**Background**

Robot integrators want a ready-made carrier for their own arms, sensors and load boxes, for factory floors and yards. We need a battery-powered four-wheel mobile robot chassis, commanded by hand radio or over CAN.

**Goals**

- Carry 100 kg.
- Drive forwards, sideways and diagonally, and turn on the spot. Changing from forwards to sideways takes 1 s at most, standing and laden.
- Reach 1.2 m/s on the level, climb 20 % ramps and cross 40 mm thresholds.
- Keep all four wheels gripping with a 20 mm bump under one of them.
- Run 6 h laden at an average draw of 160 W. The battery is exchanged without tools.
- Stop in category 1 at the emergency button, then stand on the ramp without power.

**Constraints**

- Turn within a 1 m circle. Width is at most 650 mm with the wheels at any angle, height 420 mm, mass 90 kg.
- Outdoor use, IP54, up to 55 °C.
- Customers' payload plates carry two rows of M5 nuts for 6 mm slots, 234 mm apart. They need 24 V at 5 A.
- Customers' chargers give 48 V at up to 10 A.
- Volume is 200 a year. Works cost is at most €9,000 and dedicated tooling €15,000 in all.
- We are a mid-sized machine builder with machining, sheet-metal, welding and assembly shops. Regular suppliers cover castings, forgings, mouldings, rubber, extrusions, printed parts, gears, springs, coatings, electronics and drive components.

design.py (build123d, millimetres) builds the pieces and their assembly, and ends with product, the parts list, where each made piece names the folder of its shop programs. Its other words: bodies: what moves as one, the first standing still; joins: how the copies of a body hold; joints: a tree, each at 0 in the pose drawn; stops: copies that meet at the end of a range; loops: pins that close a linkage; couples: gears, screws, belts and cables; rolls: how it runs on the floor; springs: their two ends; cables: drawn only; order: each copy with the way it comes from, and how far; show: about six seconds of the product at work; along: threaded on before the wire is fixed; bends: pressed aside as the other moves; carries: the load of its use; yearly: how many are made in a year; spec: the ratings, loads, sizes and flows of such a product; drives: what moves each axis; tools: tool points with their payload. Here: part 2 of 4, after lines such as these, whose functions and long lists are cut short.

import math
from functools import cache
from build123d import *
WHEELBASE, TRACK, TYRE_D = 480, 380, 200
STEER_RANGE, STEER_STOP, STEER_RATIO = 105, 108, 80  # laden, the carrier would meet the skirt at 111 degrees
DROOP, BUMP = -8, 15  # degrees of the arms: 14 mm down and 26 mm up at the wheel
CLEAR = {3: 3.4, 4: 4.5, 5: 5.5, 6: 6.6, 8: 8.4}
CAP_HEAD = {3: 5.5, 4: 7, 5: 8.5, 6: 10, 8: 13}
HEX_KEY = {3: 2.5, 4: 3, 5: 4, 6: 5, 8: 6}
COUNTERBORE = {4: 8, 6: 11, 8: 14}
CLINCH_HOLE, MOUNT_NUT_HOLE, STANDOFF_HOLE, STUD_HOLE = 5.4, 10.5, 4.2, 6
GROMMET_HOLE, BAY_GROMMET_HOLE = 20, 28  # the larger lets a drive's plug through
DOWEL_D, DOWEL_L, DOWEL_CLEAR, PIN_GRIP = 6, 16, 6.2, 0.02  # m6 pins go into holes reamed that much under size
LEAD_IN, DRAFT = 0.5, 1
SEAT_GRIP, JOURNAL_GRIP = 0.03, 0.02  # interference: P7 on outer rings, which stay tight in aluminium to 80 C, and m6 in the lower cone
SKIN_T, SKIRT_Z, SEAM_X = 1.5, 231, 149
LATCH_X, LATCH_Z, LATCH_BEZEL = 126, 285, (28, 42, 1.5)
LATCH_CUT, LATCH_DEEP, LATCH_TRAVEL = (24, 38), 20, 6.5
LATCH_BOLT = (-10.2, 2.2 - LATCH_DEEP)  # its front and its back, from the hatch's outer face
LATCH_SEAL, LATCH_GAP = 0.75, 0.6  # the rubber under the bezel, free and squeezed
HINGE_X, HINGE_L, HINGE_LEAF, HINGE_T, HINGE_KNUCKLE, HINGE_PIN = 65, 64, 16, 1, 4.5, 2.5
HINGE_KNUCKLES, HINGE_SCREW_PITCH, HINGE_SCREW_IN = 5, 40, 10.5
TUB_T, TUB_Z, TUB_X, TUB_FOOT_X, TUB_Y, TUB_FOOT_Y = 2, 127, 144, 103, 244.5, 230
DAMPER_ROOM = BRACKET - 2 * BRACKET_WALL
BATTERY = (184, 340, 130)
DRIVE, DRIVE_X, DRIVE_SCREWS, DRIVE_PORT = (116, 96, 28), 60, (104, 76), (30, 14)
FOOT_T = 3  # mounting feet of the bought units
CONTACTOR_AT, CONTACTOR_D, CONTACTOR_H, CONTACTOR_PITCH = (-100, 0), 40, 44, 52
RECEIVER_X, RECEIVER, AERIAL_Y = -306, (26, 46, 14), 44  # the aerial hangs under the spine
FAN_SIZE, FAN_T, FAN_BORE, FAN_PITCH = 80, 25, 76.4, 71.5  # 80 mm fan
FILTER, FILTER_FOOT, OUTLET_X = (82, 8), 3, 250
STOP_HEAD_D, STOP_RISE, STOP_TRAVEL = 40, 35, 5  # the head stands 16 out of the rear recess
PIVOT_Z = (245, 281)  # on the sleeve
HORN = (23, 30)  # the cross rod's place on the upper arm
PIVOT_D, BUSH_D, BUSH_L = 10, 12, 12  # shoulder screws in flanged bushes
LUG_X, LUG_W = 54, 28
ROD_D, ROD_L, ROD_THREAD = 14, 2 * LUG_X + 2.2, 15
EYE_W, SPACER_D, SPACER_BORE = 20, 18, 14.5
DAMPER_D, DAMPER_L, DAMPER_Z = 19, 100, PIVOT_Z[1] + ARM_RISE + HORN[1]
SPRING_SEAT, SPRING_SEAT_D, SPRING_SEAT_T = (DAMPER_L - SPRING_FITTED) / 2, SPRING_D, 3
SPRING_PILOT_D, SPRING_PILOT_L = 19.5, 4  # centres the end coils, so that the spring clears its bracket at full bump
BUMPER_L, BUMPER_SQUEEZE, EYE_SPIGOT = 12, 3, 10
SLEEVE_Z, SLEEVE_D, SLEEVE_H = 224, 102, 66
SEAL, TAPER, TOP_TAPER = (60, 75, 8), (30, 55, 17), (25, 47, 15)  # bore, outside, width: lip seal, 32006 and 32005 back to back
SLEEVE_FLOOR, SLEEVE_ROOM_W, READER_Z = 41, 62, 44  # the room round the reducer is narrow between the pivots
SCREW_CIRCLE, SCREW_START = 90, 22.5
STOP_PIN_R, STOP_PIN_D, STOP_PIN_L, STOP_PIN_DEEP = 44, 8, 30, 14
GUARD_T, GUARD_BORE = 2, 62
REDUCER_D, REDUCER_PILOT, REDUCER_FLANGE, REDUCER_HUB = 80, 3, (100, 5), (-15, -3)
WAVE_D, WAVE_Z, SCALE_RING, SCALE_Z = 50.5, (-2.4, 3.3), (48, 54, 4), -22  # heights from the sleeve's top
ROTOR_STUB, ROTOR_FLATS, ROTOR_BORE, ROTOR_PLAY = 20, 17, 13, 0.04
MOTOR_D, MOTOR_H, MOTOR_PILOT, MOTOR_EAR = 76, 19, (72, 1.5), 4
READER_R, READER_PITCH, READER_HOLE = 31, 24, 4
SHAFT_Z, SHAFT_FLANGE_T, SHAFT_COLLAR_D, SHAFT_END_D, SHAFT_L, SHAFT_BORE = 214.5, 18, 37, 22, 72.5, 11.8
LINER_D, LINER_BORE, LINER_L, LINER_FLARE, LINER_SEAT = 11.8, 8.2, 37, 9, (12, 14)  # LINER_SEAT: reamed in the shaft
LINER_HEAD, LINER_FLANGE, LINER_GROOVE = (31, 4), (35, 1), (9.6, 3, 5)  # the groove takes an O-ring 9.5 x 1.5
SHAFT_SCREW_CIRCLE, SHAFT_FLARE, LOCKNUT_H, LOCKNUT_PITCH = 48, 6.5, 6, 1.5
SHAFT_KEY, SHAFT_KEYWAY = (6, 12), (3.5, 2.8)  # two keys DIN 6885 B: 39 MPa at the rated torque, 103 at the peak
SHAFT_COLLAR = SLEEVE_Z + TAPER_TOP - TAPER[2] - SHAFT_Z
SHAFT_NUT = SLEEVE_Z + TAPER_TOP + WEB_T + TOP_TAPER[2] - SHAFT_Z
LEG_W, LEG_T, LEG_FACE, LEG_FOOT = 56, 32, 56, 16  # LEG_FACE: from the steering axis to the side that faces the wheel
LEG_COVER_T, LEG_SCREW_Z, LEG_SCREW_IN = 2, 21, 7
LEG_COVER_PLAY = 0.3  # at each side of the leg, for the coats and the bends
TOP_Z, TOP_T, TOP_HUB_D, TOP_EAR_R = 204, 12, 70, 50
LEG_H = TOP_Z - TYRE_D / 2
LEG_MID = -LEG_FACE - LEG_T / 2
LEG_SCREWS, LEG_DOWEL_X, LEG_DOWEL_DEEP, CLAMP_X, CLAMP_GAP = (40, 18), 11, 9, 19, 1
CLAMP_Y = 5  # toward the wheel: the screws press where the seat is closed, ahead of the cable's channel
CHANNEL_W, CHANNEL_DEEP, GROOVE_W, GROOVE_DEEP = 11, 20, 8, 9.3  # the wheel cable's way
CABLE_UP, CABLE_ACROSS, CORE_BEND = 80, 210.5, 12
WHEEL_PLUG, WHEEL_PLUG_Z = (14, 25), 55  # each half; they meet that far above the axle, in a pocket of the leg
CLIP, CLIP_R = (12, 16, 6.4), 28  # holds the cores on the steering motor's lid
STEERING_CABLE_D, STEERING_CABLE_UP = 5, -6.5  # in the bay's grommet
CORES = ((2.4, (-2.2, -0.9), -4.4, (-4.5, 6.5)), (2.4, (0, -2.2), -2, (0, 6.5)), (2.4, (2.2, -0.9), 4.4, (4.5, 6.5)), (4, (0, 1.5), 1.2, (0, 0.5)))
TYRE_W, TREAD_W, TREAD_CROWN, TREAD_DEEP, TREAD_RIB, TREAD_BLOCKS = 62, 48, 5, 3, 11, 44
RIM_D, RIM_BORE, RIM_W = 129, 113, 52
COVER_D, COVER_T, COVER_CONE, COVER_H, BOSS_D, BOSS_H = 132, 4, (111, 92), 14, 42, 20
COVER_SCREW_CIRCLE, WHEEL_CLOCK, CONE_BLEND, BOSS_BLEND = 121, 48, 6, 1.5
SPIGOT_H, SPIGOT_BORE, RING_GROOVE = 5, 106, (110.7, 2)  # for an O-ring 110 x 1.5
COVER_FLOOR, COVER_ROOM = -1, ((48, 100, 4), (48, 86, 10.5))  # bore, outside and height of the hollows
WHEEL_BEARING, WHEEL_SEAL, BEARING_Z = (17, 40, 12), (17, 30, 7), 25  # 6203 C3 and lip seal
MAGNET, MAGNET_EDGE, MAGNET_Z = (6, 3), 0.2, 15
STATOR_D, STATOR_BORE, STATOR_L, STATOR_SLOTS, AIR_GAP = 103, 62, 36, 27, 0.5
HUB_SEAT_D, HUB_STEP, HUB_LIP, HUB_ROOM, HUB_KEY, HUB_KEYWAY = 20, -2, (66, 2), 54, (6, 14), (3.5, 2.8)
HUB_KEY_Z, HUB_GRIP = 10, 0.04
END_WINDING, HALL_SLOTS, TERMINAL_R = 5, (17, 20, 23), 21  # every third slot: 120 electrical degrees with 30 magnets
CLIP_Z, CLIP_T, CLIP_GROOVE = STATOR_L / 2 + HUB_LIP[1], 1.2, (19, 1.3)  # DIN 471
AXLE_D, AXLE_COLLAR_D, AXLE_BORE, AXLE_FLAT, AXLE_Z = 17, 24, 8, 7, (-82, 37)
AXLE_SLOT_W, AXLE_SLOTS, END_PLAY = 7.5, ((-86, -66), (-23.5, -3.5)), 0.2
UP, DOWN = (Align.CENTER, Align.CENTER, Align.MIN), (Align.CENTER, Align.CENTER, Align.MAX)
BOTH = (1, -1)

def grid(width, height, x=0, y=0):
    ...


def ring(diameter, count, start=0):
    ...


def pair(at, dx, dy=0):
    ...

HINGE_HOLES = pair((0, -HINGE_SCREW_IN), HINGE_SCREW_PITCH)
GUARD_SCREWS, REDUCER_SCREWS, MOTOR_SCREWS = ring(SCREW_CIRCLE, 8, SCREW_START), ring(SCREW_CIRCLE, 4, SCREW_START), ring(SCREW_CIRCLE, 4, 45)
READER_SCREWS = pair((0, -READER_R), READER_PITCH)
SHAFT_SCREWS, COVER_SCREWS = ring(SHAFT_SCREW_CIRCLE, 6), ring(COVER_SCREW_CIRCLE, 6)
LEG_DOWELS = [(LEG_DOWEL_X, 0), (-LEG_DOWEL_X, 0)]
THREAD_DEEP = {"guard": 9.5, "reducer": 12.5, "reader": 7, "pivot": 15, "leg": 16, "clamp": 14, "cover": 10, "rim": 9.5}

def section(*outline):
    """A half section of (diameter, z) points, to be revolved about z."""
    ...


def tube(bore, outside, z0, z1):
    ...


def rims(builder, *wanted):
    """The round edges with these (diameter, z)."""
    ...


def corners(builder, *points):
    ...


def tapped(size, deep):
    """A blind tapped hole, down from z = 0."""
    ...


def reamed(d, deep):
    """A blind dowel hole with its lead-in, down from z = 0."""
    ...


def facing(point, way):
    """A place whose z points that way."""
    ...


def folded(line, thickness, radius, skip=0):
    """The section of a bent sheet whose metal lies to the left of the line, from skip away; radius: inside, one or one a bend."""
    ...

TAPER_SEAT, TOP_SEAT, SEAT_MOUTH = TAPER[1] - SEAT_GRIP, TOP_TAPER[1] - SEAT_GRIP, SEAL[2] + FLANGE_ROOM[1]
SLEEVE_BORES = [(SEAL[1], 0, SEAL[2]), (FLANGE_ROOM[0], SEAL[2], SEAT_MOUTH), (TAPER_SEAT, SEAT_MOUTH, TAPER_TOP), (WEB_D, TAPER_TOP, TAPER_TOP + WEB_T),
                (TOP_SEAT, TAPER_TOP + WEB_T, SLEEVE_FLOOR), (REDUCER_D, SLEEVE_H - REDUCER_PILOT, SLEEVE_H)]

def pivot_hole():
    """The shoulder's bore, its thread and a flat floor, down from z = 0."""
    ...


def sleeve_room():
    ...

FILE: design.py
@cache
def make_steering_sleeve():
    with BuildPart() as sleeve:
        with BuildSketch() as plan:
            Circle(SLEEVE_D / 2)
            RectangleRounded(2 * LUG_X, LUG_W + 2 * 12, 12)
            crossing = math.radians(30)
            fillet(corners(plan, *grid(SLEEVE_D * math.cos(crossing), SLEEVE_D * math.sin(crossing))), 20)
        extrude(amount=SLEEVE_H)
        for d, z0, z1 in SLEEVE_BORES:
            revolve(tube(0, d, z0, z1), Axis.Z, mode=Mode.SUBTRACT)
        extrude(sleeve_room(), SLEEVE_H, mode=Mode.SUBTRACT)
        chamfer(rims(sleeve, (SEAL[1], 0), (TAPER_SEAT, SEAT_MOUTH), (TOP_SEAT, SLEEVE_FLOOR), (REDUCER_D, SLEEVE_H)), LEAD_IN)
        with Locations(*[facing((x, y, 0), (0, 0, -1)) for x, y in GUARD_SCREWS]):
            add(tapped(5, THREAD_DEEP["guard"]), mode=Mode.SUBTRACT)
        with Locations(facing((0, STOP_PIN_R, 0), (0, 0, -1))):
            add(reamed(STOP_PIN_D - PIN_GRIP, STOP_PIN_DEEP), mode=Mode.SUBTRACT)
        with Locations(*[(x, y, SLEEVE_H) for x, y in REDUCER_SCREWS]):
            add(tapped(5, THREAD_DEEP["reducer"]), mode=Mode.SUBTRACT)
        with Locations(*[(x, y, SLEEVE_FLOOR) for x, y in READER_SCREWS]):
            add(tapped(3, THREAD_DEEP["reader"]), mode=Mode.SUBTRACT)
        with Locations(*[facing((s * LUG_X, 0, z - SLEEVE_Z), (s, 0, 0)) for s in BOTH for z in PIVOT_Z]):
            add(pivot_hole(), mode=Mode.SUBTRACT)
        with Locations(facing((0, -SLEEVE_D / 2, READER_Z), (0, -1, 0))):  # the encoder's lead
            Cylinder(READER_HOLE / 2, (SLEEVE_D - REDUCER_D) / 2 + 2, align=DOWN, mode=Mode.SUBTRACT)
    return sleeve.part


LINER_STEPS = [(LINER_D, LINER_L - LINER_FLARE), (LINER_HEAD[0] - 0.05, LINER_L - LINER_HEAD[1]), (LINER_HEAD[0] - 0.05, LINER_L - LINER_FLANGE[1]),
               (LINER_FLANGE[0], LINER_L - LINER_FLANGE[1]), (LINER_FLANGE[0], LINER_L)]


@cache
def make_cable_liner():
    """Bonded in the steering motor's lid and sealed in the shaft by an O-ring: it shuts the unit, and the wheel's cores leave over a flare that stands still."""
    with BuildPart() as liner:
        revolve(section((LINER_BORE, 0), (LINER_D, 0), *LINER_STEPS, (LINER_BORE, LINER_L)), Axis.Z)
        revolve(tube(LINER_GROOVE[0], LINER_HEAD[0], *LINER_GROOVE[1:]), Axis.Z, mode=Mode.SUBTRACT)
        fillet(rims(liner, (LINER_BORE, LINER_L)), LINER_FLARE)
        chamfer(rims(liner, (LINER_BORE, 0), (LINER_D, 0)), LEAD_IN)
    return liner.part


@cache
def make_guard_ring():
    """Keeps grit from the lip seal."""
    with BuildPart() as guard:
        revolve(tube(GUARD_BORE, SLEEVE_D, 0, GUARD_T), Axis.Z)
        with Locations(*GUARD_SCREWS):
            Hole(CLEAR[5] / 2)
        with Locations((0, STOP_PIN_R)):
            Hole(CLEAR[8] / 2)
    return guard.part


SHAFT_STEPS = [(SEAL[0], 0, SHAFT_FLANGE_T), (SHAFT_COLLAR_D, SHAFT_FLANGE_T, SHAFT_COLLAR), (TAPER[0] + JOURNAL_GRIP, SHAFT_COLLAR, SHAFT_COLLAR + TAPER[2] + 1),
               (TOP_TAPER[0], SHAFT_COLLAR + TAPER[2] + 1, SHAFT_NUT + LOCKNUT_H + 0.5), (SHAFT_END_D - 0.02, SHAFT_NUT + LOCKNUT_H + 0.5, SHAFT_L)]
SHAFT_RELIEF = (22.6, SHAFT_NUT - 2.5, SHAFT_NUT)  # under the locknut's thread, M25 x 1.5


@cache
def make_steering_shaft():
    with BuildPart() as shaft:
        for d, z0, z1 in SHAFT_STEPS:
            revolve(tube(SHAFT_BORE, d, z0, z1), Axis.Z)
        revolve(tube(SHAFT_RELIEF[0], SHAFT_COLLAR_D, *SHAFT_RELIEF[1:]), Axis.Z, mode=Mode.SUBTRACT)
        revolve(tube(0, LINER_SEAT[0], SHAFT_L - LINER_SEAT[1], SHAFT_L), Axis.Z, mode=Mode.SUBTRACT)
        chamfer(rims(shaft, (SEAL[0], 0), (LINER_SEAT[0], SHAFT_L), *[(d, z1) for d, z0, z1 in SHAFT_STEPS if d != SHAFT_COLLAR_D]), LEAD_IN)
        chamfer(rims(shaft, (SHAFT_BORE, 0)), SHAFT_FLARE)  # the cable turns here
        with Locations(*SHAFT_SCREWS):
            Hole(6 / 2)  # M6
        for s in BOTH:  # the keyways run out at the shaft's end
            with BuildSketch(Plane.YZ.offset(s * (SHAFT_END_D / 2 - SHAFT_KEYWAY[0]))):
                with Locations((0, SHAFT_L)):
                    SlotCenterToCenter(2 * SHAFT_KEY[1], SHAFT_KEY[0], rotation=90)
            extrude(amount=s * SHAFT_KEY[0], mode=Mode.SUBTRACT)
    return shaft.part


# ---- Wheel carrier

TOP_REACH = LEG_FACE + LEG_T + LEG_COVER_T
TOP_GROOVE, TOP_SLOT = (-CABLE_UP, 0), (-CABLE_UP, CORE_BEND + GROOVE_W / 2 - CABLE_UP)
TOP_RECESS = TOP_Z + TOP_T - SHAFT_Z


@cache
def make_top_plate():
    """Its ears meet the stop pin a little past the steering range."""
    wide = LEG_W + 2 * LEG_COVER_T
    ear = math.radians(180 - STEER_STOP) - math.asin(STOP_PIN_D / 2 / STOP_PIN_R)

    def on_ears(radius):
        return pair((0, -radius * math.cos(ear)), 2 * radius * math.sin(ear))

    with BuildPart() as plate:
        with BuildSketch() as plan:
            right, left = on_ears(2 * TOP_EAR_R)
            Polygon((0, 0), left, (0, -2 * TOP_EAR_R), right, align=None)
            Circle(TOP_EAR_R, mode=Mode.INTERSECT)
            Circle(TOP_HUB_D / 2)
            Rectangle(wide, TOP_REACH, align=(Align.CENTER, Align.MAX))
            fillet(corners(plan, *pair((0, -TOP_REACH), wide)), 2 * LEG_COVER_T)
            fillet(corners(plan, *on_ears(TOP_HUB_D / 2), *pair((0, -math.sqrt(TOP_EAR_R**2 - wide**2 / 4)), wide)), 8)
            fillet(corners(plan, *on_ears(TOP_EAR_R)), 2)
        extrude(amount=TOP_T)
        revolve(tube(0, SEAL[0] + 0.05, TOP_T - TOP_RECESS, TOP_T), Axis.Z, mode=Mode.SUBTRACT)  # the shaft's pilot
        chamfer(rims(plate, (SEAL[0] + 0.05, TOP_T)), LEAD_IN)
        for (y0, y1), deep in ((TOP_GROOVE, GROOVE_DEEP), (TOP_SLOT, TOP_T)):
            with BuildSketch(Plane.XY.offset(TOP_T)):
                SlotCenterPoint((0, (y0 + y1) / 2), (0, y1), GROOVE_W)
            extrude(amount=-deep, mode=Mode.SUBTRACT)
        with Locations(*[facing((x, y, 0), (0, 0, -1)) for x, y in SHAFT_SCREWS], *[(x, y, TOP_T) for x, y in grid(*LEG_SCREWS, y=LEG_MID)]):
            CounterBoreHole(CLEAR[6] / 2, COUNTERBORE[6] / 2, 6)
        with Locations(*[(x, y + LEG_MID) for x, y in LEG_DOWELS]):
            Hole(DOWEL_D / 2 + 0.015)
        chamfer(rims(plate, (DOWEL_D + 0.03, 0)), LEAD_IN)
    return plate.part


@cache
def make_leg():
    """The origin lies on the wheel's axis, in the middle of the leg."""
    with BuildPart() as leg:
        with BuildSketch(Plane.XZ):
            Rectangle(LEG_W, LEG_H, align=(Align.CENTER, Align.MIN))
            Circle(AXLE_D / 2, mode=Mode.SUBTRACT)
        extrude(amount=LEG_T / 2, both=True)
        chamfer(leg.edges().filter_by(Axis.Z).group_by(Axis.Y)[0], 1.5)  # clears the cover's bends
        with Locations((0, -LEG_T / 2, 0)):
            Box(CHANNEL_W, CHANNEL_DEEP, LEG_H, align=(Align.CENTER, Align.MIN, Align.MIN), mode=Mode.SUBTRACT)
        with BuildSketch(Plane.XZ.offset(LEG_T / 2)):  # the pocket for the wheel's plug
            with Locations((0, WHEEL_PLUG_Z)):
                SlotCenterToCenter(2 * WHEEL_PLUG[1], WHEEL_PLUG[0] + 1, rotation=90)
        extrude(amount=-CHANNEL_DEEP, mode=Mode.SUBTRACT)
        with Locations(*[(x, y, LEG_H) for x, y in grid(*LEG_SCREWS)]):
            add(tapped(6, THREAD_DEEP["leg"]), mode=Mode.SUBTRACT)
        with Locations(*[(x, y, LEG_H) for x, y in LEG_DOWELS]):
            add(reamed(DOWEL_D - PIN_GRIP, LEG_DOWEL_DEEP), mode=Mode.SUBTRACT)
        with Locations(*[facing((s * CLAMP_X, CLAMP_Y, 0), (0, 0, -1)) for s in BOTH]):
            add(tapped(8, THREAD_DEEP["clamp"]), mode=Mode.SUBTRACT)
        with Locations(*[facing((s * LEG_W / 2, LEG_T / 2 - LEG_SCREW_IN, LEG_SCREW_Z), (s, 0, 0)) for s in BOTH]):
            add(tapped(4, THREAD_DEEP["cover"]), mode=Mode.SUBTRACT)
    return leg.part


@cache
def make_clamp_cap():
    """Presses on the axle's flat."""
    with BuildPart() as cap:
        with Locations((0, 0, -LEG_FOOT)):
            Box(LEG_W, LEG_T, LEG_FOOT - CLAMP_GAP, align=UP)
        chamfer(cap.edges().filter_by(Axis.Z), 1.5)
        with Locations((0, 0, -AXLE_FLAT)):
            Box(AXLE_D + 0.4, LEG_T, AXLE_FLAT, align=UP, mode=Mode.SUBTRACT)
        with Locations(*[facing((s * CLAMP_X, CLAMP_Y, -LEG_FOOT), (0, 0, -1)) for s in BOTH]):
            CounterBoreHole(CLEAR[8] / 2, COUNTERBORE[8] / 2, 8)
    return cap.part


@cache
def make_leg_cover():
    x, y = LEG_W / 2 + LEG_COVER_PLAY, LEG_T / 2
    with BuildPart() as cover:
        extrude(Pos(0, 0, -LEG_FOOT) * folded([(x, y), (x, -y), (-x, -y), (-x, y)], LEG_COVER_T, LEG_COVER_T), LEG_FOOT + LEG_H - 0.3)
        with BuildSketch(Plane.YZ):
            with Locations((y - LEG_SCREW_IN, LEG_SCREW_Z)):
                Circle(CLEAR[4] / 2)
        extrude(amount=LEG_W, both=True, mode=Mode.SUBTRACT)
    return cover.part


# ---- Hub motor

SPIGOT_D = RIM_BORE - 0.04
SEAT_D, SEAT_TOP = WHEEL_BEARING[1] - SEAT_GRIP, COVER_FLOOR + WHEEL_BEARING[2]


def hub_cover(bore_top):
    """Seats on the rim with z = 0."""
    groove = -SPIGOT_H / 2 - RING_GROOVE[1] / 2
    with BuildPart() as cover:
        revolve(section((0, -SPIGOT_H), (SPIGOT_D, -SPIGOT_H), (SPIGOT_D, 0), (COVER_D, 0), (COVER_D, COVER_T), (COVER_CONE[0], COVER_T),
                        (COVER_CONE[1], COVER_H), (BOSS_D, COVER_H), (BOSS_D, BOSS_H), (0, BOSS_H)), Axis.Z)
        revolve(tube(RING_GROOVE[0], RIM_BORE, groove, groove + RING_GROOVE[1]), Axis.Z, mode=Mode.SUBTRACT)
        for d, top in ((SPIGOT_BORE, COVER_FLOOR), (SEAT_D, SEAT_TOP), (WHEEL_SEAL[1], bore_top)):
            revolve(tube(0, d, -SPIGOT_H, top), Axis.Z, mode=Mode.SUBTRACT)
        for bore, outside, top in COVER_ROOM:
            revolve(tube(bore, outside, COVER_FLOOR, top), Axis.Z, mode=Mode.SUBTRACT)
        chamfer(rims(cover, (SPIGOT_D, -SPIGOT_H), (COVER_D, COVER_T), (SEAT_D, COVER_FLOOR)), LEAD_IN)
        chamfer(rims(cover, (BOSS_D, BOSS_H)), 1.5)
        fillet(rims(cover, (COVER_CONE[1], COVER_H)), CONE_BLEND)
        fillet(rims(cover, (BOSS_D, COVER_H)), BOSS_BLEND)
        with Locations(*COVER_SCREWS):
            Hole(CLEAR[4] / 2)
    return cover.part


@cache
def make_outer_cover():
    with BuildPart() as cover:
        add(hub_cover(MAGNET_Z))
        revolve(tube(0, MAGNET[0] + 0.1, MAGNET_Z, MAGNET_Z + MAGNET[1]), Axis.Z, mode=Mode.SUBTRACT)
    return cover.part


@cache
def make_inner_cover():
    with BuildPart() as cover:
        add(hub_cover(BOSS_H))
        chamfer(rims(cover, (WHEEL_SEAL[1], BOSS_H)), LEAD_IN)
    return cover.part


@cache
def make_rim():
    with BuildPart() as rim:
        revolve(tube(RIM_BORE, RIM_D, -RIM_W / 2, RIM_W / 2), Axis.Z)
        chamfer(rim.edges().filter_by(GeomType.CIRCLE), LEAD_IN)
        with Locations(*[facing((x, y, s * RIM_W / 2), (0, 0, s)) for s in BOTH for x, y in COVER_SCREWS]):
            add(tapped(4, THREAD_DEEP["rim"]), mode=Mode.SUBTRACT)
    return rim.part


AXLE_STEPS = [(AXLE_D, AXLE_Z[0], -BEARING_Z), (AXLE_COLLAR_D, -BEARING_Z, HUB_STEP), (HUB_SEAT_D + HUB_GRIP, HUB_STEP, BEARING_Z - END_PLAY), (AXLE_D, BEARING_Z - END_PLAY, AXLE_Z[1])]


@cache
def make_axle():
    """The flat lies toward +y; the cable leaves by the slots toward -y."""
    with BuildPart() as axle:
        for d, z0, z1 in AXLE_STEPS:
            revolve(tube(AXLE_BORE, d, z0, z1), Axis.Z)
        revolve(tube(CLIP_GROOVE[0], AXLE_COLLAR_D, CLIP_Z, CLIP_Z + CLIP_GROOVE[1]), Axis.Z, mode=Mode.SUBTRACT)
        chamfer(rims(axle, *[(AXLE_D, z) for z in AXLE_Z], AXLE_STEPS[2][::2]), LEAD_IN)
        with Locations((0, AXLE_FLAT, -LEG_FACE)):
            Box(AXLE_D, AXLE_D, LEG_T, align=(Align.CENTER, Align.MIN, Align.MAX), mode=Mode.SUBTRACT)
        with BuildSketch(Plane.XZ):
            for z0, z1 in AXLE_SLOTS:
                with Locations((0, (z0 + z1) / 2)):
                    SlotOverall(z1 - z0, AXLE_SLOT_W, rotation=90)
        extrude(amount=AXLE_COLLAR_D, mode=Mode.SUBTRACT)
        with BuildSketch(Plane.XZ.offset(HUB_SEAT_D / 2 - HUB_KEYWAY[0])):
            with Locations((0, HUB_KEY_Z)):
                SlotOverall(HUB_KEY[1], HUB_KEY[0], rotation=90)
        extrude(amount=HUB_KEY[0], mode=Mode.SUBTRACT)
    return axle.part


@cache
def make_stator_hub():
    half, seat = STATOR_L / 2, STATOR_BORE - 0.04
    with BuildPart() as hub:
        revolve(section((HUB_ROOM, -half), (seat, -half), (seat, half), (HUB_LIP[0], half), (HUB_LIP[0], half + HUB_LIP[1]),
                        (HUB_SEAT_D, half + HUB_LIP[1]), (HUB_SEAT_D, HUB_STEP), (HUB_ROOM, HUB_STEP)), Axis.Z)
        chamfer(rims(hub, (seat, -half), (HUB_SEAT_D, HUB_STEP)), LEAD_IN)
        with Locations((0, 0, HUB_STEP)):  # keyway, DIN 6885
            Box(HUB_SEAT_D / 2 + HUB_KEYWAY[1], HUB_KEY[0], STATOR_L, align=(Align.MIN, Align.CENTER, Align.MIN), mode=Mode.SUBTRACT)
    return hub.part


# ---- Bought fasteners and machine elements

def shank(d, length):
    tip = min(0.12 * d, 0.6)
    return section((0, 0), (d, 0), (d, tip - length), (d - 2 * tip, -length), (0, -length))


def hexagon(across_flats, z):
    return Face(Wire.make_polygon([(x, y, z) for x, y in ring(across_flats / math.cos(math.pi / 6), 6)]))


@cache
def cap_screw(d, length):
    with BuildPart() as screw:
        revolve(shank(d, length), Axis.Z)
        revolve(section((0, 0), (CAP_HEAD[d], 0), (CAP_HEAD[d], 0.9 * d), (0.9 * CAP_HEAD[d], d), (0, d)), Axis.Z)
        extrude(hexagon(HEX_KEY[d], d), -0.55 * d, mode=Mode.SUBTRACT)
    return screw.part


@cache
def button_screw(d, length):
    with BuildPart() as screw:
        revolve(shank(d, length), Axis.Z)
        with BuildSketch(Plane.XZ):
            with BuildLine():
                Polyline((0.42 * d, 0.55 * d), (0, 0.55 * d), (0, 0), (0.95 * d, 0), (0.95 * d, 0.08 * d))
                ThreePointArc((0.95 * d, 0.08 * d), (0.72 * d, 0.37 * d), (0.42 * d, 0.55 * d))
            make_face()
        revolve(axis=Axis.Z)
        extrude(hexagon(0.5 + d / 2, 0.55 * d), -0.4 * d, mode=Mode.SUBTRACT)
    return screw.part


@cache
def countersunk_screw(d, length):
    with BuildPart() as screw:
        revolve(shank(d, length), Axis.Z)
        revolve(section((0, 0), (2.24 * d, 0), (0, -1.12 * d)), Axis.Z)
        extrude(hexagon(0.5 + d / 2, 0), -0.4 * d, mode=Mode.SUBTRACT)
    return screw.part


@cache
def turned(*outline):
    """A round bought part, from its (diameter, z) outline."""
    with BuildPart() as part:
        revolve(section(*outline), Axis.Z)
    return part.part


def sleeve(bore, outside, z0, z1):
    return turned((bore, z0), (outside, z0), (outside, z1), (bore, z1))


def dowel(d, length):
    return turned((0, 0), (0.8 * d, 0), (d, 0.1 * d), (d, length - 0.1 * d), (0.8 * d, length), (0, length))


@cache
def hex_nut(d, across_flats, high, collar=None):
    """collar: (diameter, from z, to z) of a flange or a nylon insert."""
    with BuildPart() as nut:
        extrude(hexagon(across_flats, 0), high)
        if collar:
            revolve(tube(0, *collar), Axis.Z)
        Hole(d / 2)
    return nut.part


@cache
def parallel_key(width, length):
    with BuildPart() as key:
        with BuildSketch():
            SlotOverall(length, width)
        extrude(amount=width)
        chamfer(key.edges().filter_by(Plane.XY), 0.3)
    return key.part


@cache
def square_key(width, length):
    with BuildPart() as key:
        Box(length, width, width, align=UP)
        chamfer(key.edges().filter_by(Axis.X), 0.3)
    return key.part


@cache
def shoulder_screw(length):
    """z = 0 at the shoulder's foot."""
    with BuildPart() as screw:
        revolve(section((0, -13), (6.8, -13), (8, -12.4), (8, -2.8), (6.25, -2.8), (6.25, 0), (PIVOT_D - 0.03, 0), (PIVOT_D - 0.03, length),
                        (16, length), (16, length + 6.3), (14.6, length + 7), (0, length + 7)), Axis.Z)
        extrude(hexagon(5, length + 7), -4.2, mode=Mode.SUBTRACT)
    return screw.part


def make_pivot_bush():
    return turned((PIVOT_D, 1 - BUSH_L), (BUSH_D - 0.4, 1 - BUSH_L), (BUSH_D, 1.6 - BUSH_L), (BUSH_D, 0), (18, 0), (18, 1), (PIVOT_D + 1, 1), (PIVOT_D, 0.5))


def make_clinch_nut():
    return turned((4, -0.9), (CLINCH_HOLE, -0.9), (CLINCH_HOLE, 0), (7.9, 0), (7.9, 2), (4, 2))


def make_mount_nut():
    return turned((8, -1.4), (MOUNT_NUT_HOLE, -1.4), (MOUNT_NUT_HOLE, 0), (12.7, 0), (12.7, 5.5), (8, 5.5))


def weld_stud(length):
    return turned((0, 0), (5.5, 0), (5.5, 0.8), (4, 0.8), (4, length), (0, length))


def make_thumb_screw():
    return turned((0, -8), (3.2, -8), (4, -7.6), (4, 0), (8, 0), (8, 6), (16, 6), (16, 9.5), (0, 9.5))


@cache
def grommet(hole, lip, panel_t, *bores):
    """bores: (x, y, diameter) of each."""
    with BuildPart() as rubber:
        with Locations((0, 0, 1), (0, 0, -panel_t - 1)):
            Cylinder(lip / 2, 2)
        fillet(rubber.edges().filter_by(GeomType.CIRCLE), 0.8)
        Cylinder(hole / 2, panel_t, align=DOWN)
        for x, y, d in bores:
            with Locations((x, y)):
                Hole(d / 2)
    return rubber.part


def make_bay_grommet():
    return grommet(BAY_GROMMET_HOLE, BAY_GROMMET_HOLE + 5, TUB_T, (STEERING_CABLE_UP, 0, STEERING_CABLE_D), *[(up, aside, d) for d, _, _, (aside, up) in CORES])


@cache
def make_encoder_magnet():
    with BuildPart() as magnet:
        Cylinder(MAGNET[0] / 2, MAGNET[1], align=UP)
        chamfer(magnet.edges().filter_by(GeomType.CIRCLE), MAGNET_EDGE)
    return magnet.part


@cache
def make_axle_cable_seal():
    with BuildPart() as seal:
        Cylinder(AXLE_BORE / 2 + 0.3, 12, align=UP)
        for d, at, _, _ in CORES:
            with Locations(at):
                Hole(d / 2)
    return seal.part


@cache
def make_cable_clip():
    """The cores run along x, side by side along y."""
    with BuildPart() as clip:
        Box(*CLIP, align=UP)
        fillet(clip.edges().filter_by(Axis.X).group_by(Axis.Z)[-1], 2)
        with Locations((0, 0, 1)):
            Box(CLIP[0], CLIP[1] - 4, CLIP[2] - 2.4, align=UP, mode=Mode.SUBTRACT)
    return clip.part


def make_wheel_plug():
    d, length = WHEEL_PLUG
    return turned((0, 0), (d, 0), (d, length - 2), (d - 4, length), (0, length))


@cache
def make_circlip():
    inner = CLIP_GROOVE[0] / 2
    with BuildPart() as clip:
        with BuildSketch():
            with Locations((0, 0.5)):
                Circle(inner + 2.1)
            with Locations((0, -inner)):
                Rectangle(11.6, 8)
            Circle(inner + 4, mode=Mode.INTERSECT)
            Circle(inner, mode=Mode.SUBTRACT)
            Rectangle(3.6, 2 * inner, align=(Align.CENTER, Align.MAX), mode=Mode.SUBTRACT)
            with Locations(*pair((0, -inner - 1.4), 7.6)):  # for the pliers
                Circle(1, mode=Mode.SUBTRACT)
        extrude(amount=CLIP_T)
    return clip.part


def lip_seal(bore, outside, wide):
    """The air side lies on z = 0."""
    return turned((bore + 3, 0), (outside - 1, 0), (outside, 0.7), (outside, wide - 0.7), (outside - 1, wide), (outside - 3.5, wide), (outside - 3.5, 2),
                  (bore + 5, 2), (bore + 5, wide - 0.5), (bore + 3, wide - 0.5), (bore, 0.72 * wide), (bore + 3, 2))


def inner_ring(bore, outside, wide):
    return sleeve(bore, bore + 0.32 * (outside - bore), 0, wide)


def outer_ring(bore, outside, wide):
    inside = bore + 0.32 * (outside - bore) + 0.5
    return turned((inside, 0), (outside - 0.6, 0), (outside, 0.3), (outside, wide - 0.3), (outside - 0.6, wide), (inside, wide))


def make_taper_cup():
    return turned((44.15, 0), (TAPER[1] - 1.2, 0), (TAPER[1], 0.6), (TAPER[1], 13), (51.6, 13))


@cache
def make_taper_cone():
    with BuildPart() as cone:
        revolve(section((TAPER[0], 0), (35.5, 0), (35.5, 2.2), (34.1, 2.2), (39.1, 13.8), (43.2, 13.8), (43.2, TAPER[2]), (TAPER[0] + 1.2, TAPER[2]), (TAPER[0], TAPER[2] - 0.6)), Axis.Z)
        revolve(section((33.9, 3), (44.6, 2.2), (50.9, 13.2), (38.6, 13.8)), Axis.Z)  # rollers in their cage
    return cone.part


def make_top_cup():
    return turned((37.4, 0), (TOP_TAPER[1] - 1.2, 0), (TOP_TAPER[1], 0.6), (TOP_TAPER[1], 11.5), (44, 11.5))


@cache
def make_top_cone():
    bore, _, wide = TOP_TAPER
    with BuildPart() as cone:
        revolve(section((bore, 0), (29.9, 0), (29.9, 2), (28.6, 2), (33, 12.1), (36.6, 12.1), (36.6, wide), (bore + 1.2, wide), (bore, wide - 0.6)), Axis.Z)
        revolve(section((28.4, 2.7), (37.9, 2), (43.4, 11.6), (32.6, 12.1)), Axis.Z)  # rollers in their cage
    return cone.part


@cache
def make_locknut():
    with BuildPart() as nut:
        revolve(section((TOP_TAPER[0], 0), (32, 0), (32, 0.5), (38, 1.5), (38, LOCKNUT_H), (TOP_TAPER[0], LOCKNUT_H)), Axis.Z)
        with PolarLocations(19, 4):
            Box(4, 5, LOCKNUT_H, align=UP, mode=Mode.SUBTRACT)
    return nut.part


@cache
def o_ring(groove, bore):
    with BuildPart() as cord:
        Torus((groove + bore) / 4, 0.75)
    return cord.part


# ---- Bought parts of the wheel

@cache
def make_tyre():
    r, bead, lip = TYRE_D / 2, RIM_D / 2 + 0.02, COVER_D / 2 + 0.2
    shoulder = r - TREAD_CROWN
    with BuildPart() as tyre:
        with BuildSketch(Plane.XZ) as profile:
            with BuildLine():
                Polyline((lip, TYRE_W / 2 - 3), (lip, RIM_W / 2), (bead, RIM_W / 2), (bead, -RIM_W / 2), (lip, -RIM_W / 2), (lip, 3 - TYRE_W / 2))
                for s in BOTH:
                    ThreePointArc((lip, s * (TYRE_W / 2 - 3)), (lip + 13, s * TYRE_W / 2), (shoulder, s * TREAD_W / 2))
                ThreePointArc((shoulder, TREAD_W / 2), (r, 0), (shoulder, -TREAD_W / 2))
            make_face()
            fillet(corners(profile, *pair((shoulder, 0), 0, TREAD_W)), 6)
            with Locations((r, 0), (r - 1, TREAD_RIB), (r - 1, -TREAD_RIB)):
                Rectangle(2 * TREAD_DEEP, 2.4, mode=Mode.SUBTRACT)
        revolve(axis=Axis.Z)
        step = 360 / TREAD_BLOCKS
        with Locations(*[Rot(0, 0, step * (k + s / 4)) * Pos(r, 0, s * TREAD_RIB / 2) * Rot(20 * s, 0, 0) for k in range(TREAD_BLOCKS) for s in BOTH]):
            Box(2 * TREAD_DEEP - 0.6, 2, TREAD_RIB + 0.5, mode=Mode.SUBTRACT)
        with Locations(*[Rot(0, 0, step * (k - s / 4)) * Pos(shoulder + 2, 0, s * (TREAD_RIB + 9)) * Rot(0, -18 * s, 0) for k in range(TREAD_BLOCKS) for s in BOTH]):
            Box(2 * TREAD_DEEP, 2.6, 17, mode=Mode.SUBTRACT)
    return tyre.part


@cache
def make_stator_stack():
    with BuildPart() as stack:
        with BuildSketch():
            Circle(STATOR_D / 2)
            Circle(STATOR_BORE / 2, mode=Mode.SUBTRACT)
            with PolarLocations(STATOR_D / 2 - 7, STATOR_SLOTS):
                Rectangle(16, 4.4, mode=Mode.SUBTRACT)
        extrude(amount=STATOR_L / 2, both=True)
    return stack.part


@cache
def make_stator_windings():
    with BuildPart() as windings:
        for s in BOTH:
            revolve(section((STATOR_BORE + 10, s * STATOR_L / 2), (STATOR_D - 4, s * STATOR_L / 2), (STATOR_D - 8, s * (STATOR_L / 2 + END_WINDING)), (STATOR_BORE + 14, s * (STATOR_L / 2 + END_WINDING))), Axis.Z)
        with PolarLocations(STATOR_D / 2 - 8.5, STATOR_SLOTS):
            Box(12, 4.2, STATOR_L + 2)
    return windings.part


@cache
def make_hall_board():
    """Lies with its thermistor on the end windings; its three Hall elements stand in slot mouths, under 1 mm from the magnets."""
    seat, slot = -STATOR_L / 2 - END_WINDING, 360 / STATOR_SLOTS
    with BuildPart() as board:
        revolve(tube(2 * TERMINAL_R, STATOR_D, seat - 1, seat).rotate(Axis.Z, (HALL_SLOTS[0] - 0.5) * slot), Axis.Z, (HALL_SLOTS[-1] - HALL_SLOTS[0] + 1) * slot)
        with Locations(*[Rot(0, 0, k * slot) * Pos(STATOR_D / 2 - 1.1, 0, seat) for k in HALL_SLOTS]):
            Box(1.5, 4, END_WINDING + 4, align=UP)
        with Locations((0, -TERMINAL_R - 2.2, seat)):  # the cores' terminals, in the hub's hollow
            Box(12, 4.4, HUB_STEP - seat - 1, align=UP)
    return board.part


@cache
def make_magnet_ring():
    half = RIM_W / 2 - SPIGOT_H - 0.2
    with BuildPart() as rotor:
        revolve(tube(STATOR_D + 2 * AIR_GAP + 4, RIM_BORE - 0.05, -half, half), Axis.Z)
        revolve(tube(STATOR_D + 2 * AIR_GAP, STATOR_D + 2 * AIR_GAP + 4, -STATOR_L / 2, STATOR_L / 2), Axis.Z)
    return rotor.part


def make_wheel_encoder():
    return turned((0, -6), (AXLE_BORE - 0.2, -6), (AXLE_BORE - 0.2, 0), (AXLE_D - 1, 0), (AXLE_D - 1, 1.6), (6, 1.6), (6, 2.6), (0, 2.6))


# ---- Bought parts of the steering drive: z = 0 on top of the sleeve, or on top of the reducer

CUP_FLOOR, CUP_D = -11, WAVE_D + 1.3


@cache
def make_reducer_housing():
    """Holds the circular spline."""
    (outside, high), pilot, skirt = REDUCER_FLANGE, REDUCER_D - 0.03, SLEEVE_ROOM_W - 2
    with BuildPart() as housing:
        revolve(section((CUP_D + 1.2, CUP_FLOOR), (skirt, CUP_FLOOR), (skirt, 0.2 - REDUCER_PILOT), (pilot - 1, 0.2 - REDUCER_PILOT), (pilot, 0.7 - REDUCER_PILOT), (pilot, 0), (outside, 0), (outside, high),
                        (MOTOR_PILOT[0], high), (MOTOR_PILOT[0], high - MOTOR_PILOT[1]), (CUP_D + 0.1, high - MOTOR_PILOT[1]), (CUP_D + 0.1, WAVE_Z[0]), (CUP_D + 1.2, WAVE_Z[0])), Axis.Z)
        with Locations(*REDUCER_SCREWS):
            Hole(CLEAR[5] / 2)
        with Locations(*MOTOR_SCREWS):
            Hole(4 / 2)
    return housing.part


@cache
def make_reducer_output():
    """The flexspline's cup on a keyed hub, whose skirt carries the scale ring."""
    (low, high), skirt = REDUCER_HUB, SCALE_RING[0]
    with BuildPart() as output:
        revolve(section((SHAFT_END_D, low), (skirt - 8, low), (skirt - 8, SCALE_Z), (skirt, SCALE_Z), (skirt, CUP_FLOOR), (CUP_D, CUP_FLOOR), (CUP_D, WAVE_Z[1]), (WAVE_D + 0.1, WAVE_Z[1]),
                        (WAVE_D + 0.1, CUP_FLOOR + 1), (36, CUP_FLOOR + 1), (36, high), (SHAFT_END_D, high)), Axis.Z)
        chamfer(rims(output, (SHAFT_END_D, low)), LEAD_IN)
        with Locations((0, 0, low)):
            Box(SHAFT_END_D + 2 * SHAFT_KEYWAY[1], SHAFT_KEY[0], high - low, align=UP, mode=Mode.SUBTRACT)
    return output.part


def two_flats(play):
    """The section by which the rotor's stub drives the wave generator."""
    with BuildSketch() as drive:
        Circle((ROTOR_STUB - play) / 2)
        Rectangle(ROTOR_FLATS - play, ROTOR_STUB, mode=Mode.INTERSECT)
    return drive.sketch


@cache
def make_reducer_input():
    with BuildPart() as generator:
        revolve(tube(0, WAVE_D, *WAVE_Z), Axis.Z)
        extrude(two_flats(0), REDUCER_FLANGE[1], both=True, mode=Mode.SUBTRACT)
    return generator.part

@cache
def make_motor_case():
    pilot, deep = MOTOR_PILOT
    with BuildPart() as case:
        revolve(tube(0, MOTOR_D, 0, MOTOR_H), Axis.Z)
        chamfer(rims(case, (MOTOR_D, MOTOR_H)), 1)
        revolve(tube(0, pilot - 0.03, 0.1 - deep, 0), Axis.Z)
        with BuildSketch():
            for turn in (45, -45):
                SlotCenterToCenter(SCREW_CIRCLE, 9, rotation=turn)
        extrude(amount=MOTOR_EAR)
        with Locations((0, -MOTOR_D / 2 - 3, 4)):  # its sockets
            Box(18, 12, 13, align=UP)
        boss, recess = MOTOR_H - LINER_HEAD[1], MOTOR_H - LINER_FLANGE[1]
        revolve(section((0, -deep), (ROTOR_STUB + 0.05, -deep), (ROTOR_STUB + 0.05, 1), (MOTOR_D - 4, 1), (MOTOR_D - 4, MOTOR_H - 2), (40, MOTOR_H - 2), (40, boss), (LINER_HEAD[0], boss),
                        (LINER_HEAD[0], recess), (LINER_FLANGE[0] + 0.4, recess), (LINER_FLANGE[0] + 0.4, MOTOR_H), (0, MOTOR_H)), Axis.Z, mode=Mode.SUBTRACT)
        with Locations(*MOTOR_SCREWS):
            Hole(CLEAR[4] / 2)
    return case.part


def make_motor_stator():
    return turned((55, 1.5), (68, 1.5), (68, 4), (MOTOR_D - 4, 4), (MOTOR_D - 4, 13), (68, 13), (68, 16), (55, 16), (55, 13), (53, 13), (53, 4), (55, 4))


@cache
def make_motor_rotor():
    stub, foot = ROTOR_STUB - ROTOR_PLAY, -MOTOR_PILOT[1]
    with BuildPart() as rotor:
        revolve(section((0, foot), (stub, foot), (stub, 3.5), (52, 3.5), (52, 13), (44, 13), (44, 7), (0, 7)), Axis.Z)
        extrude(two_flats(ROTOR_PLAY), WAVE_Z[0] - REDUCER_FLANGE[1])
        Hole(ROTOR_BORE / 2)
    return rotor.part


@cache
def make_encoder_reader():
    with BuildPart() as reader:
        with BuildSketch():
            with Locations((0, -READER_R)):
                SlotCenterToCenter(READER_PITCH, 6.4)
        extrude(amount=2)
        with Locations((0, -READER_R, 0)):
            Box(14, 7, 7, align=UP)
        with Locations(*READER_SCREWS):
            Hole(CLEAR[3] / 2)
    return reader.part


# ---- Bought damper: along z from the frame's eye, with both eyes along x

DAMPER_ENDS = [Vector(HORN).rotate(Axis.Z, angle) - Vector(HORN) + Vector(DAMPER_L, 0) for angle in (DROOP, BUMP)]  # from eye to eye
STROKE = [DAMPER_L - end.length for end in DAMPER_ENDS]
SWING = [math.degrees(math.atan2(end.Y, end.X)) for end in DAMPER_ENDS]
EYE_FOOT = DAMPER_L - SPRING_SEAT - EYE_SPIGOT
BUMPER_Z = EYE_FOOT - BUMPER_L
GLAND_Z = BUMPER_Z + BUMPER_SQUEEZE - STROKE[1]
PISTON_Z, PISTON_H = GLAND_Z - 6 + STROKE[0], 7


def spring_seat(neck, z, side):
    """The (diameter, z) outline from an eye's neck over the collar to the pilot; the spring stands on that side of z."""
    back, tip = z - side * SPRING_SEAT_T, z + side * SPRING_PILOT_L
    return [(neck, back), (SPRING_SEAT_D, back), (SPRING_SEAT_D, z), (SPRING_PILOT_D, z), (SPRING_PILOT_D, tip), (DAMPER_D, tip + side * LEAD_IN)]


@cache
def make_damper_body():
    """Its own stroke ends the wheel's travel both ways, with the bumper squeezed by a quarter."""
    floor = PISTON_Z - PISTON_H - STROKE[1]
    with BuildPart() as body:
        revolve(section((0, 0), (14, 0), *spring_seat(14, SPRING_SEAT, 1), (DAMPER_D, GLAND_Z), (8.05, GLAND_Z),
                        (8.05, GLAND_Z - 6), (14, GLAND_Z - 6), (14, floor), (0, floor)), Axis.Z)
        Cylinder(9, EYE_W, rotation=(0, 90, 0))
        Cylinder(6.5, DAMPER_ROOM - 0.5, rotation=(0, 90, 0))
        Cylinder(4.03, DAMPER_ROOM, rotation=(0, 90, 0), mode=Mode.SUBTRACT)
    return body.part


def make_damper_rod():
    return turned((0, PISTON_Z - PISTON_H), (13.95, PISTON_Z - PISTON_H), (13.95, PISTON_Z), (8, PISTON_Z), (8, DAMPER_L - 13), (0, DAMPER_L - 13))


@cache
def make_damper_eye():
    with BuildPart() as eye:
        revolve(section((0, DAMPER_L), (16, DAMPER_L), *spring_seat(16, DAMPER_L - SPRING_SEAT, -1), (DAMPER_D, EYE_FOOT), (0, EYE_FOOT)), Axis.Z)
        with Locations((0, 0, DAMPER_L)):
            Cylinder(11, EYE_W, rotation=(0, 90, 0))
            Cylinder(ROD_D / 2 + 0.04, EYE_W, rotation=(0, 90, 0), mode=Mode.SUBTRACT)
        revolve(tube(0, 8, EYE_FOOT, DAMPER_L - 11), Axis.Z, mode=Mode.SUBTRACT)
    return eye.part


# ---- Bought hatch fittings

@cache
def hinge_leaf(moving):
    """The pin lies along x; the leaf runs toward -y with its back down, or for the moving leaf up."""
    way, knuckle = 1 if moving else -1, HINGE_L / HINGE_KNUCKLES
    with BuildPart() as leaf:
        with Locations((0, -HINGE_LEAF / 2, way * (HINGE_KNUCKLE - HINGE_T) / 2)):
            Box(HINGE_L, HINGE_LEAF, HINGE_T)
        Cylinder(HINGE_KNUCKLE / 2, HINGE_L, rotation=(0, 90, 0))
        with Locations(*[(knuckle * (k + 0.5) - HINGE_L / 2, 0, 0) for k in range(1 - moving, HINGE_KNUCKLES, 2)]):
            Box(knuckle + 0.2, HINGE_KNUCKLE + 1.5, HINGE_KNUCKLE + 1, mode=Mode.SUBTRACT)
        Cylinder(HINGE_PIN / 2 + (0.03 if moving else -PIN_GRIP / 2), HINGE_L, rotation=(0, 90, 0), mode=Mode.SUBTRACT)
        if not moving:
            with Locations(*HINGE_HOLES):
                Hole(CLEAR[4] / 2)
    return leaf.part


@cache
def make_latch_body():
    """The hatch's outer face lies at z = 0; y is up."""
    wide, high = LATCH_CUT[0] - 0.2, LATCH_CUT[1] - 0.2
    with BuildPart() as body:
        with BuildSketch(Plane.XY.offset(LATCH_GAP)):
            RectangleRounded(*LATCH_BEZEL[:2], 1)
        extrude(amount=LATCH_BEZEL[2] - LATCH_GAP)
        with Locations((0, 0, LATCH_GAP)):
            Box(wide, high, LATCH_DEEP + LATCH_GAP, align=DOWN)
        with BuildSketch(Plane.XZ):  # spring barbs
            Polygon((wide / 2 + 0.6, -SKIN_T), (-wide / 2 - 0.6, -SKIN_T), (-wide / 2, -SKIN_T - 4), (wide / 2, -SKIN_T - 4), align=None)
        extrude(amount=8, both=True)
        Box(wide - 3, high - 3, LATCH_DEEP - 2, align=DOWN, mode=Mode.SUBTRACT)
        with Locations((0, -0.5, 0)):
            Box(wide - 3, high - 4, LATCH_BEZEL[2], align=UP, mode=Mode.SUBTRACT)
        with Locations((0, -high / 2, sum(LATCH_BOLT) / 2)):
            Box(14.2, 4, LATCH_BOLT[0] - LATCH_BOLT[1] + 0.2, mode=Mode.SUBTRACT)
    return body.part


@cache
def make_latch_seal():
    with BuildPart() as seal:
        with BuildSketch(Plane.XY.offset(LATCH_GAP)):
            RectangleRounded(*LATCH_BEZEL[:2], 1)
            Rectangle(LATCH_CUT[0] - 0.2, LATCH_CUT[1] - 0.2, mode=Mode.SUBTRACT)
        extrude(amount=-LATCH_SEAL)
    return seal.part


@cache
def make_latch_slide():
    wall, (front, back) = LATCH_CUT[1] / 2 - 1.6, LATCH_BOLT
    with BuildPart() as slide:
        with BuildSketch(Plane.YZ):
            Polygon((wall - LATCH_TRAVEL, back), (wall - LATCH_TRAVEL, -0.2), (-9, -0.2), (-9, -2), (-4, -2), (-4, front), (-wall, front), (-wall, back), align=None)
        extrude(amount=LATCH_CUT[0] / 2 - 1.7, both=True)
        with BuildSketch(Plane.YZ):  # the bolt, with a ramp so that the hatch slams shut
            Polygon((-wall, back), (-wall, front), (-wall - 7.5, front), (-wall - 7.5, front - 0.6), (-wall - 2, back), align=None)
        extrude(amount=7, both=True)
    return slide.part


# ---- Bought electrics

@cache
def make_battery():
    with BuildPart() as battery:
        Box(*BATTERY, align=UP)
        fillet(battery.edges().filter_by(Axis.Y), 4)
        with BuildSketch(Plane.XY.offset(62)):  # handle
            with Locations((0, -BATTERY[1] / 2)):
                RectangleRounded(120, 64, 12)
                RectangleRounded(104, 48, 5, mode=Mode.SUBTRACT)
            Rectangle(*BATTERY[:2])
        extrude(amount=12)
        with Locations((0, -BATTERY[1] / 2, 108)):  # socket
            Box(36, 30, 16, mode=Mode.SUBTRACT)
    return battery.part


@cache
def make_battery_plug():
    with BuildPart() as plug:
        Box(36, 15, 16, align=(Align.CENTER, Align.MIN, Align.CENTER))
        Box(40, 22, 20, align=(Align.CENTER, Align.MAX, Align.CENTER))
    return plug.part


@cache
def footed_unit(size, pitch, fins=0):
    """A cased unit with a screw foot at each end."""
    with BuildPart() as unit:
        Box(*size, align=UP)
        fillet(unit.edges().filter_by(Axis.Z), 2)
        Box(pitch + 11, 14, FOOT_T, align=UP)
        with Locations(*pair((0, 0), pitch)):
            Hole(CLEAR[4] / 2)
        if fins:
            with Locations((0, 0, size[2])):
                with GridLocations(size[0] / (fins + 1), 0, fins, 1):
                    Box(4, size[1], 6, align=DOWN, mode=Mode.SUBTRACT)
    return unit.part


@cache
def make_servo_drive():
    with BuildPart() as drive:
        Box(*DRIVE[:2], FOOT_T, align=UP)
        Box(DRIVE[0] - 24, *DRIVE[1:], align=UP)
        with Locations((0, 0, DRIVE[2])):
            with Locations(*pair((0, 0), 0, 72)):  # cooling fins, along the air's way
                with GridLocations(0, 7, 1, 3):
                    Box(DRIVE[0], 4, 8, align=DOWN, mode=Mode.SUBTRACT)
            with Locations(*grid(2 * DRIVE_PORT[0], 2 * DRIVE_PORT[1])):  # keyed plugs: two motors, supply, CAN
                Box(14, 22, 2, align=UP)
        with Locations(*grid(*DRIVE_SCREWS)):
            Hole(CLEAR[4] / 2)
    return drive.part


@cache
def make_contactor():
    with BuildPart() as contactor:
        Cylinder(CONTACTOR_D / 2, CONTACTOR_H - 6, align=UP)
        Box(14, CONTACTOR_PITCH + 11, FOOT_T, align=UP)
        with Locations(*pair((0, 0), 0, 20)):
            Cylinder(5, CONTACTOR_H, align=UP)
        with Locations(*pair((0, 0), 0, CONTACTOR_PITCH)):
            Hole(CLEAR[4] / 2)
    return contactor.part


@cache
def make_receiver():
    with BuildPart() as receiver:
        Box(*RECEIVER, align=UP)
        fillet(receiver.edges().filter_by(Axis.Z), 2)
    return receiver.part


@cache
def make_fan_frame():
    with BuildPart() as frame:
        with BuildSketch(Plane.XY, Plane.XY.offset(FAN_T - 4)):
            RectangleRounded(FAN_SIZE, FAN_SIZE, 3.5)
        extrude(amount=4)
        Cylinder(FAN_SIZE / 2 - 0.2, FAN_T, align=UP)
        Cylinder(FAN_BORE / 2, FAN_T, align=UP, mode=Mode.SUBTRACT)
        Cylinder(17.5, 3, align=UP)
        for turn in (0, 90):
            Box(FAN_BORE + 1, 4, 3, rotation=(0, 0, turn), align=UP)
        Cylinder(1.5, 15, align=UP)
        with Locations(*grid(FAN_PITCH, FAN_PITCH)):
            Hole(4.3 / 2)
    return frame.part


@cache
def make_fan_rotor():
    with BuildPart() as rotor:
        revolve(section((3.05, 3.1), (35, 3.1), (35, FAN_T - 1), (0, FAN_T - 1), (0, 15.1), (3.05, 15.1)), Axis.Z)
        with Locations(*[Rot(0, 0, 360 * k / 7) * Pos(25.5, 0, 14) * Rot(48, 0, 0) for k in range(7)]):
            Box(21, 22, 1.2)
    return rotor.part


@cache
def make_filter_guard():
    size, high = FILTER
    with BuildPart() as guard:
        with BuildSketch():
            RectangleRounded(size, size, 4)
        extrude(amount=FILTER_FOOT)
        Cylinder(size / 2 - 0.5, high, align=UP)
        revolve(section((0, 0), (FAN_BORE - 4, 0), (FAN_BORE - 4, 1), (FAN_BORE, 1), (FAN_BORE, high - 2), (0, high - 2)), Axis.Z, mode=Mode.SUBTRACT)
        with BuildSketch(Plane.XY.offset(high)):  # louvres
            with GridLocations(0, 7, 1, 10):
                Rectangle(size, 5)
            Circle(FAN_BORE / 2 - 2, mode=Mode.INTERSECT)
        extrude(amount=-2, mode=Mode.SUBTRACT)
        with Locations(*grid(FAN_PITCH, FAN_PITCH)):
            Hole(CLEAR[4] / 2)
    return guard.part


def make_stop_body():
    return turned((0, -38), (20, -38), (20, -13), (22, -13), (22, 0), (29.5, 0), (29.5, 11), (16.1, 11), (16.1, -STOP_TRAVEL), (0, -STOP_TRAVEL))


@cache
def make_stop_head():
    with BuildPart() as head:
        revolve(section((0, 0), (16, 0), (16, STOP_RISE / 2), (STOP_HEAD_D, STOP_RISE / 2), (STOP_HEAD_D, STOP_RISE), (0, STOP_RISE)), Axis.Z)
        fillet(rims(head, (STOP_HEAD_D, STOP_RISE)), 8)
    return head.part


def make_power_button():
    return turned((0, -30), (17, -30), (17, -16), (19, -16), (19, 0), (22, 0), (22, 1.2), (20, 2), (14.5, 2), (14.5, 2.3), (0, 2.3))


@cache
def panel_socket(d, front, back, contacts):
    """Its flange lies on the panel's back with z = 0; its contacts are female, sunk in the insert."""
    with BuildPart() as socket:
        revolve(section((0, -back), (d, -back), (d, -2.5), (1.2 * d, -2.5), (1.2 * d, 0), (d, 0), (d, front), (d - 3, front), (d - 3, 1), (d - 5, 1), (d - 5, front - 1), (0, front - 1)), Axis.Z)
        with PolarLocations(0.2 * d, contacts):
            Cylinder(0.05 * d, front, align=UP, mode=Mode.SUBTRACT)
    return socket.part


def make_socket_cap():
    return turned((19.6, -7), (24, -7), (24, 2), (8, 2), (8, 5), (0, 5), (0, 0), (19.6, 0))


def make_aerial():
    return turned((0, -10), (6.35, -10), (6.35, 0), (9, 0), (9, 8), (8, 8), (7, 30), (5, 32), (0, 32))


# ---- Where the copies stand, what moves as one, what is joined, and the order of assembly

PLACES, BODIES, JOINS, JOINTS, LOOPS, STOPS, COUPLES, SPRINGS, BENDS, DRIVES, CABLES = {}, {"frame": []}, [], [], [], [], [], [], [], [], []
X, Y, Z, FLIP = Vector(1, 0, 0), Vector(0, 1, 0), Vector(0, 0, 1), Rot(180, 0, 0)
ENDS = (Rot(0, 0, 0), Rot(0, 0, 180))


def listed(vector):
    return [round(v, 3) + 0.0 for v in vector]


def spot(place, x=0, y=0, z=0):
    return listed((place * Pos(x, y, z)).position)


def way(place, direction):
    return listed((place * Pos(direction)).position - place.position)


def seat(origin, x_dir, z_dir):
    return Plane(origin, x_dir=x_dir, z_dir=z_dir).location


def on(place, points, z=0, turn=Rot(0, 0, 0)):
    return [place * Pos(x, y, z) * turn for x, y in points]


def put(name, *places, body="frame"):
    """Adds copies of a piece to a body, and gives their names."""
    known = PLACES.setdefault(name, [])
    copies = [f"{name}-{len(known) + k + 1}" for k in range(len(places))]
    known += places
    BODIES.setdefault(body, []).extend(copies)
    return copies


def place_of(copy):
    name, number = copy.rsplit("-", 1)
    return PLACES[name][int(number) - 1]


def join(copies, to, how):
    JOINS.extend([copy, to[0], how] for copy in copies)
    return copies


def step(copies, source=None, travel=40, **more):
    return {"put": copies, **({"from": listed(source), "travel": travel} if source else {}), **more}


def driven(copies, travel=30, sense=1):
    """Steps for fasteners: each comes in along its own axis, and those of one direction go together."""
    ways = {}
    for copy in copies:
        ways.setdefault(tuple(way(place_of(copy), Z * sense)), []).append(copy)
    return [step(same, source, travel) for source, same in ways.items()]


def group(name, steps, source=None, travel=40, **more):
    """What is built aside and then put in."""
    return [{"group": name, "steps": steps}, step(["@" + name], source, travel, **more)]


def clinched(sheet, places, nut="Clinch nut"):
    return driven(join(put(nut, *places), sheet, "press"), 5)


def joint(name, kind, base, at, axis, **more):
    JOINTS.append({"name": name, "type": kind, "on": base, "moves": name, "at": at, "axis": axis, **more})


def cable(d, *course, finish="black rubber", bend=0):
    """A cable along points, bent at each to that radius, or to three diameters; a name says which body carries the points after it."""
    body, points = "frame", []
    for item in course:
        if isinstance(item, str):
            body = item
        else:
            points.append((body, Vector(item)))
    ways = [(b - a).normalized() for (_, a), (_, b) in zip(points, points[1:])]
    through = [(*points[0], ways[0])]
    for (body, corner), come, go in zip(points[1:], ways, ways[1:]):
        back = max(bend, 3 * d) * math.tan(math.radians(come.get_angle(go)) / 2)
        through += [(body, corner - come * back, come), (body, corner + go * back, go)] if back > 1 else [(body, corner, (come + go).normalized())]
    through.append((*points[-1], ways[-1]))
    CABLES.append({"d": d, "finish": finish, "through": [[body, listed(point), listed(heading)] for body, point, heading in through]})


def hub_motor(name, hub, clock):
    """The steps that build one wheel about its axle; hub has z outboard and -y up."""
    fixed, wheel, out = f"{name} steering", f"{name} wheel", Vector(way(hub, Z))
    keyed, turning = hub * Rot(0, 0, -90), hub * Rot(0, 0, clock)
    axle = put("Axle", hub, body=fixed)
    key = join(put("Hub key", keyed * seat((HUB_SEAT_D / 2 - HUB_KEYWAY[0], 0, HUB_KEY_Z), Z, X), body=fixed), axle, "press")
    core = join(put("Stator hub", keyed, body=fixed), axle, "press")
    clip, seal = put("Hub circlip", hub * Pos(0, 0, CLIP_Z), body=fixed), join(put("Axle cable seal", hub * Pos(0, 0, -LEG_FACE), body=fixed), axle, "press")
    stator = join(put("Wheel stator", hub, body=fixed), core, "glue") + put("Wheel windings", hub, body=fixed)
    halls = join(put("Hall board", hub, body=fixed), stator[1:], "glue")
    encoder = join(put("Wheel encoder", hub * Pos(0, 0, AXLE_Z[1]), body=fixed), axle, "glue")
    rim = put("Rim", turning, body=wheel)
    magnets, tyre = (join(put(piece, turning, body=wheel), rim, "glue") for piece in ("Wheel rotor", "Tyre"))
    covers = []
    for piece, face in (("Inner cover", turning * FLIP * Pos(0, 0, RIM_W / 2)), ("Outer cover", turning * Pos(0, 0, RIM_W / 2))):
        outward = Vector(way(face, Z))
        cover = put(piece, face, body=wheel)
        rings = join(put("Wheel bearing outer ring", face * Pos(0, 0, COVER_FLOOR), body=wheel), cover, "press")  # with retaining compound, against creep when hot
        rings += join(put("Wheel bearing inner ring", face * Pos(0, 0, COVER_FLOOR), body=fixed), axle, "press")  # the standing ring is only a push fit
        if piece == "Inner cover":
            first = step(join(put("Wheel seal", face * Pos(0, 0, BOSS_H) * FLIP, body=wheel), cover, "press"), outward, 15)
        else:
            first = step(join(put("Encoder magnet", face * Pos(0, 0, MAGNET_Z), body=wheel), cover, "glue"), -outward)
        cord = put("Cover O-ring", face * Pos(0, 0, -SPIGOT_H / 2), body=wheel)
        screws = put("Cover screw, thread lock", *on(face, COVER_SCREWS, COVER_T), body=wheel)
        covers.append((group(f"{name} {piece.lower()}", [step(cover), first, step(rings, -outward), step(cord, -outward, 10)], outward, 70), driven(screws)))
    joint(wheel, "hinge", fixed, spot(hub), listed(Y))
    DRIVES.append({"joint": wheel, "by": [stator[0], magnets[0]], "rated": 12, "peak": 30, "speed": 860})
    return [step(axle), step(seal, -out, 45), step(key, Z, 15), *group(f"{name} stator", [step(core), step(stator, -out, 50), step(halls, -out)], out, 65),
            step(clip, out, 25), step(encoder, out, 15), *covers[0][0],
            *group(f"{name} rim", [step(rim), step(magnets, out, 55), step(tyre, out, 65)], out, 80), *covers[0][1], *covers[1][0], *covers[1][1]]
